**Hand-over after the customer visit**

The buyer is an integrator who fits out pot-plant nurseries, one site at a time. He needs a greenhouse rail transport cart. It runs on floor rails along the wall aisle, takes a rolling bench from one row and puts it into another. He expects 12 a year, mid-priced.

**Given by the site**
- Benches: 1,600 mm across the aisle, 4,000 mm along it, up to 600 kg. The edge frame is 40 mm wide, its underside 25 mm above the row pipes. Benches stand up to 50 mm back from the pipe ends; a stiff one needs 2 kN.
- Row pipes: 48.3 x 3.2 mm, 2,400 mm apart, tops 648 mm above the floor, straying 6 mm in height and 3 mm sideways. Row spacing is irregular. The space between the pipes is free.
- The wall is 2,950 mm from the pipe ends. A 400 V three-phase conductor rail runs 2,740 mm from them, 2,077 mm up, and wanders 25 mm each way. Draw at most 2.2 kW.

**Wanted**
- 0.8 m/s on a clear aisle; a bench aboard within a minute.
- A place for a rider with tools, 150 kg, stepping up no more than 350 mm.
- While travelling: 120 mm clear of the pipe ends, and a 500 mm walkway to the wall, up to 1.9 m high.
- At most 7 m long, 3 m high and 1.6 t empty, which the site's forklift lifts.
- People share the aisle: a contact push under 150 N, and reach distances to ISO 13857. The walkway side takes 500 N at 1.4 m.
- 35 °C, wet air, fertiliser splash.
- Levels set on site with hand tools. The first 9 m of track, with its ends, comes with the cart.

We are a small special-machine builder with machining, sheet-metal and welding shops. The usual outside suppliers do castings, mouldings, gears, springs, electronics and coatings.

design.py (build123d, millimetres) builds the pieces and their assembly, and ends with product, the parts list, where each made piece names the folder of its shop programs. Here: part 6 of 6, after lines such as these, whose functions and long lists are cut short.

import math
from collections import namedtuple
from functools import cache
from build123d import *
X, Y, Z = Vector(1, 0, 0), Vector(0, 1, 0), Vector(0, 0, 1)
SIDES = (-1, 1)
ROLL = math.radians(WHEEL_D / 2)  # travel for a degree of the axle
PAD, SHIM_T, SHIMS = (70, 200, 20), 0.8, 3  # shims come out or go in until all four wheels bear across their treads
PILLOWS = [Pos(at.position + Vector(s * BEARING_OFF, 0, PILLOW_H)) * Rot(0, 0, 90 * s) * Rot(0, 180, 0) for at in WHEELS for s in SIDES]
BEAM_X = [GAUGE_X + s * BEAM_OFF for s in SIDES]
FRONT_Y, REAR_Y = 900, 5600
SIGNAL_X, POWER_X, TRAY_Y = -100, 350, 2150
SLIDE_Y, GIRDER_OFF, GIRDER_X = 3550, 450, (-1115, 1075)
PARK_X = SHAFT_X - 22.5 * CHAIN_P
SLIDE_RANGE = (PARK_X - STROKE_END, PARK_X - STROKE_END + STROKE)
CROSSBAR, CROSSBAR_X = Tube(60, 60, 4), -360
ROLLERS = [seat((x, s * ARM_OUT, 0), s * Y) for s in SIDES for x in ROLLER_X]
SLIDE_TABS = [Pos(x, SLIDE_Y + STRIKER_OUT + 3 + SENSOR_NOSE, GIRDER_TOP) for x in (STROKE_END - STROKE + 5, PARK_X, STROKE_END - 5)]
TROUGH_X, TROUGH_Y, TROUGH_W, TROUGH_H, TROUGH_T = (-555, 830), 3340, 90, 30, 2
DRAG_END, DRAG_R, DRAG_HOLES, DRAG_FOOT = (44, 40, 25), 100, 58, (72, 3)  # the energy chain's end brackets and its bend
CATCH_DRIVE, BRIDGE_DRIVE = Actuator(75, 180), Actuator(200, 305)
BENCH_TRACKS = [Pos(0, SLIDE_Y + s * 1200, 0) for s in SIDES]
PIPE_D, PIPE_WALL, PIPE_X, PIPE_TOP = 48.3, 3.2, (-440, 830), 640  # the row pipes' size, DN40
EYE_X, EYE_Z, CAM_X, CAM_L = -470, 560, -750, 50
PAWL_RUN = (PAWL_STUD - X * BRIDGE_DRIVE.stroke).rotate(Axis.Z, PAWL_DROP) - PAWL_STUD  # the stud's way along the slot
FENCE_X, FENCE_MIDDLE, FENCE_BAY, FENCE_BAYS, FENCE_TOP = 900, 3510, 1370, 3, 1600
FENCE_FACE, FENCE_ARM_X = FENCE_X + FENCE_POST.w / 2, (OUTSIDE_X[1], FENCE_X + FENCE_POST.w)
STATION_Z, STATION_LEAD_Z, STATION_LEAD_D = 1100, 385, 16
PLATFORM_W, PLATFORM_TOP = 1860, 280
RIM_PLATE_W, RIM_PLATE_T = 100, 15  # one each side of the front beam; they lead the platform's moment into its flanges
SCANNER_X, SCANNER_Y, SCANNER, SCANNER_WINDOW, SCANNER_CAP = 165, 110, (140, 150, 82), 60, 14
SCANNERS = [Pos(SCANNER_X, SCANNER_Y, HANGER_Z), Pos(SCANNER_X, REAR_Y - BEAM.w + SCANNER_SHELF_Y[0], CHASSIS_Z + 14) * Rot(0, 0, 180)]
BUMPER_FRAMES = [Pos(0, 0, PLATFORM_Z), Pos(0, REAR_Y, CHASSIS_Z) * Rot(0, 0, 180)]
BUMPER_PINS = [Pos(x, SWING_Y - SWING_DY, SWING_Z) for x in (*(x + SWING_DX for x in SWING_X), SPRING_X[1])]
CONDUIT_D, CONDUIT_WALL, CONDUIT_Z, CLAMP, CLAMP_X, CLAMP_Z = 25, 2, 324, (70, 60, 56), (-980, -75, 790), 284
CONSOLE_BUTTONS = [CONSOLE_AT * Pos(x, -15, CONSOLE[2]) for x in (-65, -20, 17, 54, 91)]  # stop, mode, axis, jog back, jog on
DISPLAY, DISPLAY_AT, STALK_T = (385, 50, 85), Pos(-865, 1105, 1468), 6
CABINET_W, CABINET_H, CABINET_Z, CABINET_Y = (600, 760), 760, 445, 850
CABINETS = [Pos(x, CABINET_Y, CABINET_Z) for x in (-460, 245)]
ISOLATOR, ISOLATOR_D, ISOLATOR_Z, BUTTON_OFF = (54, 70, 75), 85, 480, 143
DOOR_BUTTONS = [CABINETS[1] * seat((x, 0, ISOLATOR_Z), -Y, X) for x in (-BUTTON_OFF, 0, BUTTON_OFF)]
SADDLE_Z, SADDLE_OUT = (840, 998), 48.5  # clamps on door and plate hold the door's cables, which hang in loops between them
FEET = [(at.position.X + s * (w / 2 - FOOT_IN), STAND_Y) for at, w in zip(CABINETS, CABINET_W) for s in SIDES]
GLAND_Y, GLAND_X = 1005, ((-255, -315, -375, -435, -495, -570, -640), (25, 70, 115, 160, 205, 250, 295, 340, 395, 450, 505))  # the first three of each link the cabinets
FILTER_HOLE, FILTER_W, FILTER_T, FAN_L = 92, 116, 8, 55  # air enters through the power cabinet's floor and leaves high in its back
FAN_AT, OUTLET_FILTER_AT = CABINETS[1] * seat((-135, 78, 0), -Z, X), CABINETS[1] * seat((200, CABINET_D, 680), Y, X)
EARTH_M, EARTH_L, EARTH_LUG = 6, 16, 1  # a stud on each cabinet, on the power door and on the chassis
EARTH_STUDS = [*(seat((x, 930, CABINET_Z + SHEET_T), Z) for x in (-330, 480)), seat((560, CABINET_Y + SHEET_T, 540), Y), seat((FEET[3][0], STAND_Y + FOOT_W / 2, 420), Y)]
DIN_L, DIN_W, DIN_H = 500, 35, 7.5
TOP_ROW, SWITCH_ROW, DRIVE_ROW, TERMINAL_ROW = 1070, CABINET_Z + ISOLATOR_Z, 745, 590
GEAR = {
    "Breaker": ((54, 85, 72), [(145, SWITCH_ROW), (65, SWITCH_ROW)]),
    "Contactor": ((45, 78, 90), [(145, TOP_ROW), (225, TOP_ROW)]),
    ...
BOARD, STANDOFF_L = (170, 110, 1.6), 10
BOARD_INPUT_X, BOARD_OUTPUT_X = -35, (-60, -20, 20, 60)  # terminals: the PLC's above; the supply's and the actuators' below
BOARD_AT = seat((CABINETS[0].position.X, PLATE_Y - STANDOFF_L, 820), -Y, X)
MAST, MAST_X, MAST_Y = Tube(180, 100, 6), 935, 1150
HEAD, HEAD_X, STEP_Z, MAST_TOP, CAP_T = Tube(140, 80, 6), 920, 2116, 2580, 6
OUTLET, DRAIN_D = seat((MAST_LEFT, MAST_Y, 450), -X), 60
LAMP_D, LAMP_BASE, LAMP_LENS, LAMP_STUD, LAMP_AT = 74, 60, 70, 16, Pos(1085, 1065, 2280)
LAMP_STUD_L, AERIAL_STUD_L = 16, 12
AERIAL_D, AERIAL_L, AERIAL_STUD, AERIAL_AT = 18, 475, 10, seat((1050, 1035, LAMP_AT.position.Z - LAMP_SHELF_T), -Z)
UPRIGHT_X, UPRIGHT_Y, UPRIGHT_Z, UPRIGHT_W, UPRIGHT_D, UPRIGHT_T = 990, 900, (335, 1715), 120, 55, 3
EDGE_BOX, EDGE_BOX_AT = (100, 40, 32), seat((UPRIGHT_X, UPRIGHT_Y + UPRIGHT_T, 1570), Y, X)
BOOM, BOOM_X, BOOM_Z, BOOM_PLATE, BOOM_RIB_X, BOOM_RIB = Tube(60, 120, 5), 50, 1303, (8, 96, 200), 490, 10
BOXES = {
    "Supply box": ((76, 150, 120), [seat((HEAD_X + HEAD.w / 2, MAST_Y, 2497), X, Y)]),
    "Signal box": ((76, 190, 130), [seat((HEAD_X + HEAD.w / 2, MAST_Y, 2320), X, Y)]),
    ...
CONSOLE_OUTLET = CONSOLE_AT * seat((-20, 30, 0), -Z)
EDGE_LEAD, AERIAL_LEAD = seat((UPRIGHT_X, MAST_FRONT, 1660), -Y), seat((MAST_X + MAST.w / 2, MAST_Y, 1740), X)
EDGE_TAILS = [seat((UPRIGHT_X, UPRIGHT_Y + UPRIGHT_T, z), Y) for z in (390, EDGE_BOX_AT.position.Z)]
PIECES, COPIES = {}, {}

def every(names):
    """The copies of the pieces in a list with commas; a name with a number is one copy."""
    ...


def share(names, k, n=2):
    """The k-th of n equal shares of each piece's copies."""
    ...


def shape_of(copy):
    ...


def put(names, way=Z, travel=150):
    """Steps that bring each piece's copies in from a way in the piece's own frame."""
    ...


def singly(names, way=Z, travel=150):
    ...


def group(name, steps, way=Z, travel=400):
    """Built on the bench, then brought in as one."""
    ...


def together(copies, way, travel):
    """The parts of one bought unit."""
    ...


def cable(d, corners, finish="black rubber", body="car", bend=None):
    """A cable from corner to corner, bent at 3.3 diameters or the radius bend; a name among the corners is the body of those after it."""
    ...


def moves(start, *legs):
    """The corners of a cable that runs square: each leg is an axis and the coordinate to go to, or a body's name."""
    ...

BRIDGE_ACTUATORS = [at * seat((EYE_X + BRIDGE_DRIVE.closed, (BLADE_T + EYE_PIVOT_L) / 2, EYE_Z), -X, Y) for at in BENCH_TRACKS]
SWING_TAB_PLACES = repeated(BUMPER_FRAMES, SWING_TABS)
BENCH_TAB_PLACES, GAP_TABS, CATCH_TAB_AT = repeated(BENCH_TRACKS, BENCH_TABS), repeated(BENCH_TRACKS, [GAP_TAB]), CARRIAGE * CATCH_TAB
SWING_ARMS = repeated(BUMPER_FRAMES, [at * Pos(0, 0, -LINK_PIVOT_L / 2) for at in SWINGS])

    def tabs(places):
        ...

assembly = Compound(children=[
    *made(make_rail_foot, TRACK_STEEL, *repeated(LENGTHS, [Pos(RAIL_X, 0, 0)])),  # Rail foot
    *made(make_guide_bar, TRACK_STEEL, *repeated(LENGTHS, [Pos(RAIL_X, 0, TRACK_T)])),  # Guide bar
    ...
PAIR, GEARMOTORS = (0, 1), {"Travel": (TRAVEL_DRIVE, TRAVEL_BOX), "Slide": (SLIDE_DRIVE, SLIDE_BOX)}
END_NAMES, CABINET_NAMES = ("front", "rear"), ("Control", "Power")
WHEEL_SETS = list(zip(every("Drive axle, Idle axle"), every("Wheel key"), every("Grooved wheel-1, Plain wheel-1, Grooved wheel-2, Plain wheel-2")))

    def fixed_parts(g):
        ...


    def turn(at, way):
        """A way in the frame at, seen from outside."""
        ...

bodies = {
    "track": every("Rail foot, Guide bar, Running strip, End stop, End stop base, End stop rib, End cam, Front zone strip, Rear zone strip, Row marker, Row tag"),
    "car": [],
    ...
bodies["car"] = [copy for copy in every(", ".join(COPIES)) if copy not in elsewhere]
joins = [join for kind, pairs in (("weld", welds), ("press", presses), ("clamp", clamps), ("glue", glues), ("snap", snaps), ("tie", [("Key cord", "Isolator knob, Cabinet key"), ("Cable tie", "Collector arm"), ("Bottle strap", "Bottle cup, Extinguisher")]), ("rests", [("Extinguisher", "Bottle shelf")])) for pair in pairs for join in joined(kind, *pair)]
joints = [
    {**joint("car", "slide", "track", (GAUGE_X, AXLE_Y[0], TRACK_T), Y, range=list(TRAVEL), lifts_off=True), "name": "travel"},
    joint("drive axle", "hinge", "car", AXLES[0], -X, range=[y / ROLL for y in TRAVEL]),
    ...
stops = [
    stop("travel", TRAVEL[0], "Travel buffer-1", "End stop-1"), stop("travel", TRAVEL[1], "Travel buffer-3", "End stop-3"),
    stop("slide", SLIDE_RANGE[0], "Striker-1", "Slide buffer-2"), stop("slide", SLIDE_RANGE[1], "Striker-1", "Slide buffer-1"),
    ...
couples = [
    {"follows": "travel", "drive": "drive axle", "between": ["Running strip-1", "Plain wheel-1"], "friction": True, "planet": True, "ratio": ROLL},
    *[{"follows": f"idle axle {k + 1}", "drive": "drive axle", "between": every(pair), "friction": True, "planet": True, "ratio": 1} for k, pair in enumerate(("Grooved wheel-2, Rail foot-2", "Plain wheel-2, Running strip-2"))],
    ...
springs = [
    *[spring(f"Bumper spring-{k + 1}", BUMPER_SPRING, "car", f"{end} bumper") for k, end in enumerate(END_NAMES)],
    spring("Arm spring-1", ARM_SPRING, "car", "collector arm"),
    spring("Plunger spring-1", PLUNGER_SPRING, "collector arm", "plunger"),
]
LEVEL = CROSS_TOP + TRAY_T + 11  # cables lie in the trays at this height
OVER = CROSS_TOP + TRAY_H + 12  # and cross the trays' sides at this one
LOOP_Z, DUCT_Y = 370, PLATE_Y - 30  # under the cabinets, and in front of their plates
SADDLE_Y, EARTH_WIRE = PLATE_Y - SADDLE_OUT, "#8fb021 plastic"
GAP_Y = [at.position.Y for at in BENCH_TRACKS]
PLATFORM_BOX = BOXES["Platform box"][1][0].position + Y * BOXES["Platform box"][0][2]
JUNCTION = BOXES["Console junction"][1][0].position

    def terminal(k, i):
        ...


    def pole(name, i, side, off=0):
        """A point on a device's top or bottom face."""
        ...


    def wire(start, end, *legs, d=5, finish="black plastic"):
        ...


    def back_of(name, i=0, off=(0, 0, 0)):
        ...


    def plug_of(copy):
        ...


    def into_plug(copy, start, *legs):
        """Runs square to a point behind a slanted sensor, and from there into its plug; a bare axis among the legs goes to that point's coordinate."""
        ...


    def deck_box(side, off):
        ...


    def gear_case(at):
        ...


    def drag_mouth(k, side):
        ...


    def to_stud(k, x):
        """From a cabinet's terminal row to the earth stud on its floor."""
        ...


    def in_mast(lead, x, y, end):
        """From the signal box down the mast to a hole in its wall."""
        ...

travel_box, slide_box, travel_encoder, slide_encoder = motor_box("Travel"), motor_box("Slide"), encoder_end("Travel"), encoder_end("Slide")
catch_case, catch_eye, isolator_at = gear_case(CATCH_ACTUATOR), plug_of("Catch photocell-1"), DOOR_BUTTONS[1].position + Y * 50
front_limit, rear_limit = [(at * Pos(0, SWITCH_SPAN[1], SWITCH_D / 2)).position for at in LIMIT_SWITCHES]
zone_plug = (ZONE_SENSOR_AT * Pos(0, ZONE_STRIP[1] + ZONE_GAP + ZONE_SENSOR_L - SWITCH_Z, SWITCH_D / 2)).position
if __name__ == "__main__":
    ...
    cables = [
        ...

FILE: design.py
        cable(8, moves(terminal(1, 3), (Z, OVER + 14), (Y, 1090), (X, SIGNAL_X + 30), (Z, LEVEL), (Y, 1810), (Z, OVER + 14), (X, travel_encoder.X), (Z, travel_encoder.Z), (Y, travel_encoder.Y)), "green plastic"),
        cable(8, moves(terminal(1, 4), (Z, OVER + 14), (Y, 1120), (X, SIGNAL_X + 45), (Z, LEVEL), (Y, GAP_Y[0]), (Z, 370), (Y, slide_encoder.Y), (X, slide_encoder.X - 60), (Z, slide_encoder.Z), (X, slide_encoder.X)), "green plastic"),
        # Deck
        cable(12, moves(terminal(0, 3), (Z, OVER + 36), (Y, 1160), (X, SIGNAL_X), (Z, LEVEL), (Y, deck_box(-1, 0).Y))),
        cable(12, moves(terminal(0, 5), (Z, OVER + 38), (Y, 1190), (X, SIGNAL_X + 58), (Z, LEVEL), (Y, deck_box(-1, 0).Y))),
        cable(12, moves(terminal(1, 5), (Z, OVER + 54), (Y, 1220), (X, SIGNAL_X), (Z, LEVEL + 14), (Y, deck_box(-1, 0).Y))),
        *[cable(6, moves(deck_box(s, -16), (Y, GAP_Y[k]), (Z, 385), (Y, gear_case(at).Y), (Z, EYE_Z), (X, gear_case(at).X))) for k, (s, at) in enumerate(zip(SIDES, BRIDGE_ACTUATORS))],
        *[cable(5, moves(deck_box(-1, -28 - 8 * k), (Y, plug_of(copy).Y + 60 + 20 * k), (Z, OVER), (X, -220), (Z, 170 - 10 * k), (X, plug_of(copy).X), (Y, plug_of(copy).Y), (Z, plug_of(copy).Z))) for k, copy in enumerate(every("Marker sensor, Row reader"))],
        *[cable(5, moves(deck_box(s, -52 - 8 * i), (Y, GAP_Y[k] + 12), (Z, 396), (X, plug_of(copy).X), (Y, plug_of(copy).Y), (Z, plug_of(copy).Z))) for k, s in enumerate(SIDES) for i, copy in enumerate(share("Bench photocell", k)[::-1])],
        *[cable(5, into_plug(f"Gap photocell-{k + 1}", deck_box(s, -60) + Z * 8, (Y, GAP_Y[k] + 20), (Z, 390), X, Y, Z)) for k, s in enumerate(SIDES)],
        *[cable(6, moves(deck_box(s, 22 - 8 * s), (Y, SLIDE_Y + s * 530), (Z, STATION_LEAD_Z - 15), (X, 400), (Y, back_of("Stop station", k).Y), (X, 780)) + moves((830, back_of("Stop station", k).Y, STATION_LEAD_Z), (X, FENCE_X), (Z, STATION_Z), (X, FENCE_FACE))) for k, s in enumerate(SIDES)],
        *[cable(5, moves(deck_box(1, off), (Y, end.Y), (Z, OVER), (X, end.X), (Z, end.Z))) for off, end in ((58, rear_limit), (-46, zone_plug))],
        *[cable(5, moves(deck_box(1, off), (Y, 4082), (Z, 400 - 8 * k), (X, plug_of(copy).X), (Y, plug_of(copy).Y + 40), (Z, plug_of(copy).Z), (Y, plug_of(copy).Y))) for k, (off, copy) in enumerate(zip((-40, 40, 48), every("Slide sensor")))],
        *[cable(5, into_plug(copy, deck_box(1, s * 28), (Y, 5490), (X, s * 400), Z, (Y, 5340), X, Y)) for s, copy in zip((1, -1), share("Bumper sensor", 1))],

        cable(6, moves(deck_box(1, 0), (Y, 5475), (Z, 160), (Y, 5310), (X, SCANNER_X), (Y, SCANNERS[1].position.Y - SCANNER[1] / 2))),
        cable(8, moves(deck_box(-1, 16), (Y, TROUGH_Y + 90), (Z, 410), (X, BEAM_X[0] - 85), (Y, TROUGH_Y), (Z, drag_mouth(0, -1).Z), (X, drag_mouth(0, -1).X))),
        cable(DRAG_END[2], moves(drag_mouth(0, 1), (X, 660), (Z, drag_mouth(1, 1).Z), "slide", (X, drag_mouth(1, 1).X)), "black plastic", bend=DRAG_R),  # the drag chain's links
        cable(6, moves(drag_mouth(1, -1) - Y * 6, (X, catch_case.X), (Y, SLIDE_Y - 70), (Z, catch_case.Z - 40), (Y, SLIDE_Y), (Z, catch_case.Z)), body="slide"),
        cable(5, moves(drag_mouth(1, -1) + Y * 6, (X, catch_eye.X), (Z, 440), (X, PARK_X + CROSSBAR_X), (Y, catch_eye.Y), (X, catch_eye.X), (Z, catch_eye.Z)), body="slide"),
        # Platform
        cable(10, moves(terminal(1, 6), (Z, 162), (Y, 420), (X, PLATFORM_BOX.X), (Z, PLATFORM_BOX.Z), (Y, PLATFORM_BOX.Y))),
        cable(6, moves(PLATFORM_BOX + X * 20, (Y, 320), (X, SCANNER_X), (Z, 150), (Y, SCANNER_Y + SCANNER[1] / 2))),
        *[cable(5, into_plug(copy, PLATFORM_BOX + X * s * 40, (Y, 295), X, Z, Y)) for s, copy in zip(SIDES, share("Bumper sensor", 0))],
        cable(5, moves(PLATFORM_BOX - X * 20, (Y, 345), (X, front_limit.X), (Z, 160), (Y, 1010), (Z, 215), (Y, front_limit.Y), (Z, front_limit.Z))),
        # Console and safety edge
        cable(10, [JUNCTION + Vector(25, -25, -50), (-920, 915, 1020), (-915, 880, 900), (-915, 880, 500), (-860, 880, 422), (-730, 880, 422), *moves((-730, 1100, 422), (Z, 350), (X, GLAND_X[0][6]), (Y, GLAND_Y), (Z, terminal(0, 6)[2]))], "#d9d7cc plastic"),
        cable(8, moves(CONSOLE_OUTLET.position + Z * 14, (Z, 1160), (Y, JUNCTION.Y + BOXES["Console junction"][0][0] / 2))),
        *[cable(3, moves(at.position + Vector(0, 19, -38), (Y, CONSOLE_OUTLET.position.Y), (X, CONSOLE_OUTLET.position.X))) for at in CONSOLE_BUTTONS],
        cable(6, moves(DISPLAY_AT.position + Vector(120, -20, -DISPLAY[2] / 2), (Z, 1350), (X, -650), (Z, 1250), (Y, 1160), (Z, 1160), (X, -810), (Y, JUNCTION.Y + BOXES["Console junction"][0][0] / 2))),
        cable(5, moves(JUNCTION + Vector(12, 25, -50), (Z, 1040), (Y, 1000), (Z, 420), (X, -1055), (Y, FRONT_Y - CLAMP[1] / 2), (Z, CONDUIT_Z), (X, UPRIGHT_X), (Y, 985), (Z, EDGE_TAILS[0].position.Z), (Y, UPRIGHT_Y))),
        cable(5, moves(EDGE_BOX_AT.position + Vector(0, EDGE_BOX[2] / 2, EDGE_BOX[1] / 2), (Z, EDGE_LEAD.position.Z), (Y, MAST_Y - 14), (X, 955), (Z, back_of("Signal box").Z - 8), (X, back_of("Signal box").X))),
        # Mast
        cable(12, [*in_mast(0, 915, MAST_Y, OUTLET.position.Z + 60), (915, MAST_Y, OUTLET.position.Z + 13), *moves((500, MAST_Y, OUTLET.position.Z + 13), (Y, 1240), (X, GLAND_X[0][4]), (Z, LOOP_Z), (Y, GLAND_Y), (Z, terminal(0, 4)[2]))]),
        cable(5, [back_of("Signal box", off=(0, -8, 16)), (960, MAST_Y - 8, 2336), (960, MAST_Y - 16, 2530), (HEAD_X, MAST_Y, 2548), (HEAD_X, MAST_Y, MAST_TOP)]),
        cable(5, [back_of("Signal box", off=(0, 8, 16)), (940, MAST_Y + 8, 2336), (940, MAST_Y + 16, 2470), (885, MAST_Y + 16, 2470), back_of("Sounder", off=(12, 0, 0)), back_of("Sounder")]),
        cable(6, [*in_mast(-10, 935, MAST_Y + 14, back_of("Radio").Z), (885, MAST_Y + 14, back_of("Radio").Z), back_of("Radio", off=(12, 4, 0)), back_of("Radio", off=(0, 4, 0))]),
        cable(5, [back_of("Radio", off=(0, -4, 0)), back_of("Radio", off=(15, -4, 0)), (885, MAST_Y - 16, 1638), (940, MAST_Y - 16, 1638), (940, MAST_Y - 16, 1740), (985, MAST_Y, 1740), *moves((AERIAL_AT.position.X, MAST_Y, 1740), (Y, AERIAL_AT.position.Y), (Z, AERIAL_AT.position.Z - AERIAL_L))]),
        cable(6, [*in_mast(4, 945, MAST_Y + 18, BOOM_Z), (890, MAST_Y + 18, BOOM_Z), (860, MAST_Y, BOOM_Z), (810, MAST_Y, BOOM_Z), (790, MAST_Y + 8, 1321), *moves((back_of("Boom box").X, MAST_Y + 8, 1321), (Y, back_of("Boom box").Y))]),
        *[cable(4, [*moves(back_of("Boom box", off=(-4 * s, 0, 4)), (Y, MAST_Y - 4 * s), (X, 700)), (660, MAST_Y - 4 * s, BOOM_Z - 8 * s), (back_of("Photocell", k).X + 60, MAST_Y - 4 * s, BOOM_Z), *moves((back_of("Photocell", k).X, MAST_Y - 4 * s, BOOM_Z), (Y, back_of("Photocell", k).Y))]) for k, s in enumerate(SIDES)],
        cable(5, moves((LAMP_AT.position.X, MAST_Y - 20, back_of("Signal box").Z - BOXES["Signal box"][0][1] / 2), (Z, 2185), (Y, LAMP_AT.position.Y), (Z, LAMP_AT.position.Z - LAMP_STUD_L))),
        # In the power cabinet; here and in the next, the cores between two devices are drawn as one
        cable(8, [*moves(pole("Terminal row", 1, 1, 215), (Z, 680)), *moves((460, SADDLE_Y, 760), (Z, SADDLE_Z[0]), (X, 560), (Z, 720), "power door", (Y, isolator_at.Y), (Z, SADDLE_Z[0]), (X, isolator_at.X), (Z, isolator_at.Z - ISOLATOR[1] / 2))]),
        cable(8, moves(isolator_at + Z * ISOLATOR[1] / 2, (Z, 1000), (X, 560), (Z, 880), "car", (Y, SADDLE_Y), (Z, 1000), (X, 135), (Z, SWITCH_ROW + GEAR["Breaker"][0][1] / 2)), body="power door"),
        wire(pole("Breaker", 0, 1, 15), pole("Breaker", 1, 1), (Z, 990)),
        wire(pole("Breaker", 0, -1), pole("Contactor", 0, -1), (Z, 858), (X, 192), (Z, 1014)),
        wire(pole("Contactor", 0, 1), pole("Contactor", 1, 1, -10), (Z, 1135)),
        *[wire(pole("Contactor", 1, -1, 16 * k - 8), pole("Inverter", k, 1, 30), (Z, 998 + 14 * k)) for k in PAIR],
        *[wire(pole("Inverter", k, -1, -20), pole("Terminal row", 1, 1, 70 + 85 * k), (Z, 643)) for k in PAIR],
        *[wire(pole("Inverter", k, 1, -25) - Y * 20 * k, pole("Braking resistor", k, 1), (Z, 842 + 8 * k)) for k in PAIR],
        *[wire(pole("Safety controller", 0, -1, off) - Y * 10, pole("Inverter", k, 1, 5), (Z, 870), finish="blue plastic") for k, off in enumerate((-15, 20))],  # STO and control supply
        wire(pole("Contactor", 0, 1, -15) - Y * 12, pole("Terminal row", 1, 1, -200), (Z, 1175), (X, -25), (Z, 660)),  # brake coils
        wire(pole("Safety controller", 0, 1, 35), pole("Edge relay", 0, 1), (Z, 1138), finish="blue plastic"),
        wire(pole("Edge relay", 0, -1) - Y * 20, pole("Terminal row", 1, 1, 190), (Z, 900), finish="blue plastic"),
        wire(pole("Breaker", 1, -1), pole("Power supply", 0, -1, -30), (Z, 858), (X, -10), (Z, 985)),
        wire(pole("Power supply", 0, 1, -20), pole("Terminal row", 1, 1, -215), (Z, 1155), (X, -40), (Z, 645), finish="blue plastic"),
        wire(pole("Power supply", 0, 1, 20), pole("Circuit protector", 0, 1, 8), (Z, 1165), finish="blue plastic"),
        wire(pole("Circuit protector", 0, 1, -8), pole("Safety controller", 0, 1, 10), (Z, 1145), finish="blue plastic"),
        wire(pole("Circuit protector", 0, -1) - Y * 10, pole("Terminal row", 1, 1, 200), finish="blue plastic"),
        wire(pole("Safety controller", 0, 1, -10), pole("Contactor", 1, 1, 10), (Z, 1142), finish="blue plastic"),
        wire(pole("Safety controller", 0, -1, 12), pole("Terminal row", 1, 1, 180), (Z, 1000), (X, 495), (Z, 648), finish="blue plastic"),
        wire(pole("Heater", 0, -1), pole("Terminal row", 1, 1, -185), finish="blue plastic"),
        cable(4, moves(pole("Terminal row", 1, -1, -170), (Z, 530), (Y, 968), (Z, CABINET_Z + FAN_L)), "blue plastic"),
        *[cable(4, [*moves(pole("Safety controller", 0, -1, 8 * k) - Y * 40, (Z, 994 - 8 * k), (X, 420)), *moves((480, SADDLE_Y + 4 * k - 2, 994), (X, 540 + 8 * k), (Z, 870), "power door", (Y, isolator_at.Y + 2 - 4 * k), (Z, 994), (X, 460)), *moves((420, 916, 994 - 8 * k), (X, at.position.X), (Z, at.position.Z), (Y, CABINET_Y + 47))], "blue plastic") for k, at in enumerate(DOOR_BUTTONS[::2])],
        # Earth
        *[cable(5, to_stud(k, x), EARTH_WIRE) for k, x in enumerate((-345, 420))],
        cable(5, moves(EARTH_STUDS[1].position + Vector(4, -4, EARTH_LUG + 5), (Z, 640), (X, 560), "power door", (Y, 890), (Z, EARTH_STUDS[2].position.Z), (Y, EARTH_STUDS[2].position.Y + EARTH_L)), EARTH_WIRE),
        cable(7, [*moves(Vector(terminal(1, 9)) + X * 14, (Z, 548)), *moves((GLAND_X[1][10], GLAND_Y, 520), (Z, 390)), (FEET[3][0] + 10, 990, 390), EARTH_STUDS[3].position + Y * EARTH_L], EARTH_WIRE),
        # In the control cabinet
        wire(pole("Terminal row", 0, 1, -185), pole("Controller", 0, -1, -45), d=8, finish="blue plastic"),
        wire(pole("Controller", 0, 1), pole("Input output module", 0, 1, -15), (Z, 1145), finish="blue plastic"),
        wire(pole("Input output module", 0, 1, 15), pole("Input output module", 1, 1), (Z, 1145), finish="blue plastic"),
        wire(pole("Input output module", 1, -1), pole("Terminal row", 0, 1, 160), (Z, 960), d=8, finish="blue plastic"),
        wire(pole("Input output module", 1, 1, 20), pole("Link master", 0, 1), (Z, 1145), finish="blue plastic"),
        wire(pole("Link master", 0, -1), pole("Terminal row", 0, 1, 190), (Z, 990), finish="blue plastic"),  # the row reader's three cores
        cable(6, moves(pole("Input output module", 0, -1) + Y * 14, (X, BOARD_AT.position.X + BOARD_INPUT_X), (Z, BOARD_AT.position.Z + BOARD[1] / 2 - 6)), "blue plastic"),
        *[cable(6, moves(pole("Terminal row", 0, 1, x) + Y * 14, (Z, BOARD_AT.position.Z - BOARD[1] / 2 + 6)), "blue plastic") for x in BOARD_OUTPUT_X],
    ]

    def unit_of(names, k, way, travel, n=2):
        return together(share(names, k, n), way, travel)

    def drive_steps(name, k):
        unit = together(every(f"{fixed_parts(name)}, {name} worm wheel, {name} worm, {name} rotor"), Z, 100)
        arm = ("Torque arm", "Slide torque arm")[k]
        return unit + put(arm, X) + put(f"{arm} screw") + put(share("Torque bush", k))

    def wheel_set(k, way, travel):
        axle, key, wheel = WHEEL_SETS[k]
        bearings = [step for i, s in enumerate(SIDES) for step in unit_of("Pillow block, Pillow block ring", 2 * k + i, s * X, 150, len(PILLOWS))]
        return group(f"wheel set {k + 1}", put([axle, key]) + put([wheel], -X, 250) + bearings + put(every("Axle key")[k:k + 1]), way, travel)

    def bench_track_steps(k):
        def of(names, way=Z, travel=150):
            return put(share(names, k), way, travel)
        frame = of("Track bearer") + of("Post pad", -Z) + of("Pipe saddle, Actuator lug, Bench stop, Track pipe, Bridge cheek") + of("Pawl lug", -Y) + put(tabs([*BENCH_TAB_PLACES[2 * k:2 * k + 2], GAP_TABS[k]]))
        blade = group(f"bridge {k + 1}", of("Bridge") + of("Bridge guide", Y), -X, 700) + of("Guide bolt, Guide nut")
        drive = unit_of("Bridge actuator, Bridge motor, Bridge rod", k, Y, 150) + of("Pawl", -Y) + of("Bridge stud, Bridge pivot, Cam stud, Pawl pivot")
        fittings = of("Bearer plug", X) + of("Bench buffer, Bench photocell, Gap photocell")
        return frame + blade + drive + fittings + of("Levelling post", -Z) + of("Post lock nut") + of("Upper post nut", -Z)

    def cabinet_steps(k):
        name = CABINET_NAMES[k]

        def of(names, way=Z, travel=150):
            return put([copy for copy in every(names) if (shape_of(copy).location.position.X > CABINETS[1].position.X - CABINET_W[1] / 2) == k], way, travel)
        plate = put(f"{name} plate") + of("Top hat rail") + of("Rail screw") + of("End clamp", -X, DIN_L) + of(", ".join(GEAR)) + of("Standoff") + of("Relay board") + of("Board screw")
        shell = put(f"{name} shell") + put(f"{name} roof") + put(f"{name} floor", -Z) + of("Roof pad") + of("Plate boss", Z, 250) + of("Frame hinge", X, 40)
        fittings = put(f"Earth stud-{k + 1}, Earth nut-{k + 1}") + of("Filter fan, Outlet filter")
        return shell + fittings + group(f"{name.lower()} gear", plate + (put(share("Cable clamp", 1)) if k else []), -Y, 300) + of("Plate bolt", Z, 250)

    def door_steps(k):
        name = CABINET_NAMES[k]
        steps = put(f"{name} door") + put(share("Door hinge", k), X) + put(f"{name} gasket", Y)
        for i in PAIR:
            steps += put(f"Lock barrel-{2 * k + i + 1}") + put(f"Lock nut-{2 * k + i + 1}, Lock plug-{2 * k + i + 1}", -Z)
        gear = put("Name plate", -Y) + put(share("Cable clamp", 0)) + put("Earth stud-3, Earth nut-3") + put("Start button, Reset button") + together(every("Isolator plate, Isolator knob"), -Y, 60) + put("Door contacts, Isolator", -Z) + put("Cabinet key", -Y) + [{"put": every("Key cord"), "in_place": "tied"}]
        return steps + (gear if k else [])

    def with_screws(*names):
        return [step for name in names for step in put(name) + put(f"{name} screw")]

    def girder_steps(i):
        welded = put(share("Chain floor, Chain roof", i), -Y) + put(share("Cap lug", i), Y) + put(share("Stop tab", i), Z) + put(share("Take up lug", i), Y) + put(tabs(SLIDE_TABS) if i else [])
        return put(("Front girder", "Rear girder")[i]) + welded + put(share("Roller channel, Channel screw", i))

    def bumper_fittings(k):
        return put(share("Pivot pad", k), -Z) + put(f"Tapped pad-{k + 1}", -Z) + put(tabs(SWING_TAB_PLACES[2 * k:2 * k + 2]), Y) + put(share("Bumper strut", k), -Y)

    drive_axle = (
        put("Drive shaft") + put("Axle collar-2", -X, 500) + put("Travel key") + group("travel drive", drive_steps("Travel", 0), -X, 600) + put("Axle collar-1", -X, 500)
        + put("Coupling key") + put("Coupling", -X) + wheel_set(0, -X, 100) + wheel_set(1, X, 100)
    )
    platform = put("Platform front") + put("Platform side", Y) + put("Front joist, Rear joist, Corner post, Middle post, Handrail") + put("Return rail, Rail plate", Y) + [{"put": share("Rim plate", 0), "from": list(Y), "travel": 50}] + bumper_fittings(0)
    chassis = (
        put("Front beam") + put("Side beam") + put("Rear beam", Y) + put("Cross member") + put("Outrigger, Mast gusset", X) + put("Bearing pad", Z) + put("Torque lug", -X) + put("Marker bracket", Y)
        + put("Buffer post", -Z) + put("Fender", -Z, 300) + put("Post stool", X) + put("Mast pad") + bumper_fittings(1)
        + put("Sill") + put("Stand post, Cabinet foot, Lintel") + put("Console shelf", Y) + put("Display stalk")
        + put("Scanner shelf", Y) + put("Earth stud-4") + put("Fence arm", X) + put("Fence post")
    )
    carriage = (
        put("Crossbar") + put(tabs([CATCH_TAB_AT])) + put("Slide arm") + put("Chain anchor", -Z) + put("Striker") + put("Wear pad", Y) + put("Wear pad bolt")
        + [step for k, at in enumerate(ROLLERS) for step in unit_of("Roller stud, Roller", k, turn(at, Z), 60, len(ROLLERS))] + put("Roller spacer, Roller nut")
        + put("Catch guide, Catch plate", -X) + put("Catch bush") + put("Catch pin", Z, 250) + put("Stud spacer, Pivot spacer")
        + together(every("Catch actuator, Catch motor, Catch rod"), -X, 150) + put("Catch stud, Catch pivot, Catch photocell")
    )
    shaft = put("Cross shaft") + put("Sprocket key") + put("Sprocket", Z, 400) + put("Sprocket screw")
    slide_unit = (
        group("rear girder", girder_steps(1)) + group("carriage", carriage, -Y, 200) + group("cross shaft", shaft, -Y, 200) + group("front girder", girder_steps(0), -Y, 400)
        + [step for k, s in enumerate(SIDES) for step in group(f"flange bearing {k + 1}", unit_of("Flange bearing, Flange bearing ring", k, Z, 100) + put(share("Bearing screw", k)), s * Y, 300)] + put("Flange bearing bolt") + put("Flange bearing nut", Z, 25)
        + put("Take up block") + put("Idler spacer", -Z) + [step for k, s in enumerate(SIDES) for step in unit_of("Idler, Idler ring", k, -s * Y, 150)] + put("Idler bolt")
        + singly("Take up nut, Take up bolt") + [{"put": every("Chain"), "in_place": "threaded"}] + put("Anchor link", -Z, 50) + put("Link clip", Z, 10) + put("Slide buffer, Slide sensor")
        + put("Shaft collar-2", -X, 200) + put("Slide key") + group("slide drive", drive_steps("Slide", 1), -Y, 250) + put("Shaft collar-1", -X)
    )
    collector = (
        put("Collector arm") + put("Plunger guide-2", X, 250)
        + put("Plunger spring", Z, 250) + put("Plunger collar", X, 250) + put("Plunger guide-1", X) + put("Guide screw") + put("Plunger", X, 350)
        + put("Collar screw") + put("Collector", X) + put("Collector screw") + put("Arm plug", X) + [{"put": every("Cable tie"), "in_place": "tied"}]
    )
    mast = (
        put("Mast foot, Mast column, Mast step, Mast head, Mast cap") + put("Grommet, Lead grommet, Blind grommet") + together(every("Beacon, Beacon dome"), Z, 100) + put("Beacon screw") + put("Sign", -Y) + put("Sign screw")
        + group("supply box", put("Supply box, Supply gland"), X, 150) + put("Supply box screw") + with_screws("Signal box", "Sounder") + put("Radio, Radio screw") + put("Radome", Y)
        + put("Lamp shelf", -Y) + put("Lamp shelf bolt") + together(every("Lamp, Lamp lens"), Z, 100) + put("Aerial") + put("Lamp nut, Aerial nut", Z, 30)
        + group("bracket", put("Collector bracket") + put("Spring pot, Pot floor, Tail stop", Y), Y, 150) + put("Bracket bolt") + put("Arm spring", Z, 300)
        + put("Thrust washer-1") + group("collector", collector, Y, 150) + put("Thrust washer-2, Collector pin")
    )
    boom = put("Boom") + put("Boom plate", X) + put("Boom rib", -Y) + put("Boom plug", X) + put("Boom grommet", -Z, 60) + put("Boom roof, Boom roof screw") + with_screws("Boom box", "Photocell")
    console = put("Console lid") + put("Stop button, Mode switch, Axis switch, Jog button") + put("Stop contacts, Mode contacts, Axis contacts, Jog contacts", -Z)

    order = (
        singly("Rail foot, Guide bar, Running strip") + put("End stop base, End stop, End stop rib, End cam, Front zone strip, Rear zone strip, Row marker, Row tag")
        + group("drive axle", drive_axle) + wheel_set(2, Z, 400) + wheel_set(3, Z, 400) + [step for k in range(SHIMS) for step in put(share("Bearing shim", k, SHIMS), -Z)]
        + group("chassis", chassis) + put("Pillow washer, Pillow bolt", Z, 45) + put("Torque bolt-1, Torque nut-1")
        + group("platform", platform, -Y, 200) + [{"put": share("Rim plate", 1), "from": list(Y), "travel": 50}]
        + [{"put": every("Rim bolt"), "path": [[0, -350, 0], [0, 0, 400]]}] + put("Rail bolt") + put("Rim nut, Rail nut", Z, 40)
        + put("Beam plug, Sill plug, Lintel plug, Fence arm plug, Fence post plug", X) + put("Rail scraper, Strip scraper") + put("Scraper bolt", Z, 20) + put("Travel buffer, Marker sensor, Row reader")
        + [step for k in PAIR for step in unit_of("Limit switch, Limit lever", k, -X, 60)] + put("Zone sensor, Switch screw", Z, 60)
        + singly("Cable tray") + put("Tray screw") + with_screws("Deck box")
        + put("Chain trough")
        + group("slide unit", slide_unit) + put("Girder bolt", Z, 30) + put("Torque bolt-2, Torque nut-2", Z, 70)
        + together(every("Drag chain foot, Drag chain head"), Z, 150) + put("Trough screw, Drag chain screw", Z, 50)
        + put("Front guard, Rear guard", -X, 2300) + put("Guard bolt") + put("Guard cap", X) + put("Cap bolt")
        + [step for k in PAIR for step in group(f"bench track {k + 1}", bench_track_steps(k))] + singly("Lower post nut", Z, 50)
        + put("Hanger sleeve", -Z, 100) + group("hanger", put("Scanner hanger") + put("Scanner cheek", -Z), -Z) + put("Hanger screw")
        + [step for k in PAIR for step in unit_of("Scanner, Scanner window", k, -Y, 300)] + put("Scanner bolt") + with_screws("Platform box") + put("Earth nut-4")
        + put("Bumper sensor") + [step for k in range(len(SWING_ARMS)) for step in group(f"bumper arm {k + 1}", put(share("Bumper arm, Bumper bush", k, len(SWING_ARMS))), -Z, 60)]
        + [step for k, end in enumerate(END_NAMES) for step in group(f"{end} bumper", put(share("Bumper bar", k)) + put(share("Bumper lug", k), Y) + put(share("Bumper plug", k), X) + put(share("Glide tape", k), -Y), -Z, 60)]
        + put("Bumper spring", -Y, 40) + put("Beam pin, Bumper pin", Z, 40)
        + [{"put": [copy], "turn": {"at": [0, FRONT_Y - RIM_PLATE_T, PLATFORM_TOP], "axis": list(-X), "angle": 8}, "path": [[0, -12, 0], [0, 0, 150]]} for copy in every("Grating")] + put("Grating clip, Clip screw")
        + group("conduit", put("Conduit") + put("Conduit clamp-2, Conduit clamp-3", X, 1000) + put("Conduit clamp-1", -X) + put("Conduit bush", X), -Y, 100) + put("Clamp bolt")
        + group("mast", mast) + put("Mast bolt", Z, 50)
        + group("bottle holder", put("Bottle shelf, Bottle cup"), -X, 150) + put("Bottle shelf bolt") + put("Bottle strap", Z, 200) + [step for k in PAIR for step in unit_of("Extinguisher, Extinguisher valve", k, Z, 600)]
        + group("upright", put("Red upright") + put("Upright stay", Y) + put("Edge box, Edge box screw", Z, 100) + together(every("Edge cushion, Safety edge"), -Y, 150) + put("Edge screw"), X, 200) + put("Stay bolt")
        + group("boom", boom, -X, 200) + put("Boom bolt", Z, 25) + with_screws("Console junction")
        + [step for k, name in enumerate(CABINET_NAMES) for step in group(f"{name.lower()} cabinet", cabinet_steps(k), -Y, 300)] + put("Roof shim", -Y, 60) + put("Floor bolt", Z, 30) + put("Roof bolt", Z, 80)
        + put("Console, Console screw") + singly("Gland", Z, 40) + [{"put": [copy], "path": [[0, 0, 70], [0, -250, 0]]} for copy in every("Gland nut")[:-1]] + put(every("Gland nut")[-1:], -Z, 20)
        + group("console lid", console, Z, 80) + put("Display", -Y) + put("Display screw")
        + [step for k, name in enumerate(CABINET_NAMES) for step in ({"group": f"{name.lower()} door", "steps": door_steps(k)}, {"put": [f"@{name.lower()} door"], "path": [[6.5, 0, 0], [0, -150, 0]]})] + put("Hinge pin", Z, 70)
        + [{"put": [copy], "path": [[0, 0, 32], [0, 36 * s, 0], [-1400, 0, 0]]} for copy, s in zip(every("Deck cover"), 2 * SIDES)] + singly("Cover bolt", Z, 25) + put("Drive cover, Drive cover bolt")
        + group("hood", put("Drive hood") + put("Hood end", Y), X, 350) + put("Hood bolt") + put("Fence panel, Middle panel", X) + put("Panel bolt, Post grommet, Stop station, Station button, Stop station screw")
    )

    product = {
        "name": "Greenhouse bench transfer car",
        "yearly": 12,
        "pieces": PIECES,
        "bodies": bodies,
        "joins": joins,
        "joints": joints,
        "stops": stops,
        "loops": [
            *[{"between": [f"{end} bumper", f"{end} arm 2"], "at": list((at * BUMPER_PINS[1]).position), "axis": list(Z)} for end, at in zip(END_NAMES, BUMPER_FRAMES)],
            *[
                {"between": [f"pawl {k + 1}", f"bridge {k + 1}"], "type": "slot", "at": [CAM_X, shape_of(f"Pawl-{k + 1}").center().Y, EYE_Z], "axis": list(Y), "along": list(Vector(PAWL_RUN.X, 0, PAWL_RUN.Y).normalized())}
                for k in PAIR
            ],
        ],
        "couples": couples,
        "followers": [{"joint": f"{end} limit", "between": [f"Limit lever-{k + 1}", f"End cam-{k + 1}"], "toward": -1} for k, end in enumerate(END_NAMES)],
        "springs": springs,
        "drives": [
            {"joint": "drive axle", "by": ["Travel stator-1", "Travel rotor-1"], "rated": 100, "peak": 150, "speed": 460, "brake": True},
            {"joint": "slide", "by": ["Slide stator-1", "Slide rotor-1"], "rated": 2000, "peak": 3000, "speed": 160, "brake": True},
            {"joint": "catch", "by": ["Catch actuator-1", "Catch rod-1"], "rated": 200, "peak": 300, "speed": 50, "brake": True},
            *[{"joint": f"bridge {k + 1}", "by": [f"Bridge actuator-{k + 1}", f"Bridge rod-{k + 1}"], "rated": 300, "peak": 450, "speed": 100, "brake": True} for k in PAIR],
        ],
        # The bench lies on both pipes, half of its 600 kg on each
        "tools": [{"on": f"Track pipe-{k + 1}", "at": list((at * Pos(0, 0, PIPE_TOP)).position), "payload_kg": 300} for k, at in enumerate(BENCH_TRACKS)],
        "carries": [{"on": every("Track pipe"), "newtons": 6000}, {"on": every("Grating"), "newtons": 1500}],
        "cables": cables,
        "order": order,
        "mounted": every("Rail foot, Running strip, End stop base, End cam, Front zone strip, Rear zone strip, Row marker"),
        "stands": False,
        "show": [
            {"move": {"bridge 1": BRIDGE_DRIVE.stroke, "bridge 2": BRIDGE_DRIVE.stroke}, "seconds": 0.8},
            {"move": {"slide": SLIDE_RANGE[1]}, "seconds": 1.5},
            {"move": {"catch": CATCH_DRIVE.stroke}, "seconds": 0.5},
            {"move": {"slide": SLIDE_RANGE[0]}, "seconds": 1.5},
            {"move": {"bridge 1": 0, "bridge 2": 0, "catch": 0}, "seconds": 0.8},
            {"move": {"drive axle": -1900 / ROLL, "slide": 0}, "seconds": 2},
        ],
        "spec": {
            "grams": 1300000 + 210000,
            "volts": 400,
            "watts": 2200,
            "flows": [{"of": "air", "in": list((FAN_AT * Pos(30, 0, -5)).position), "out": list((OUTLET_FILTER_AT * Pos(0, 0, -5)).position)}],
            "hot": {"Heater-1": 55},
        },
    }
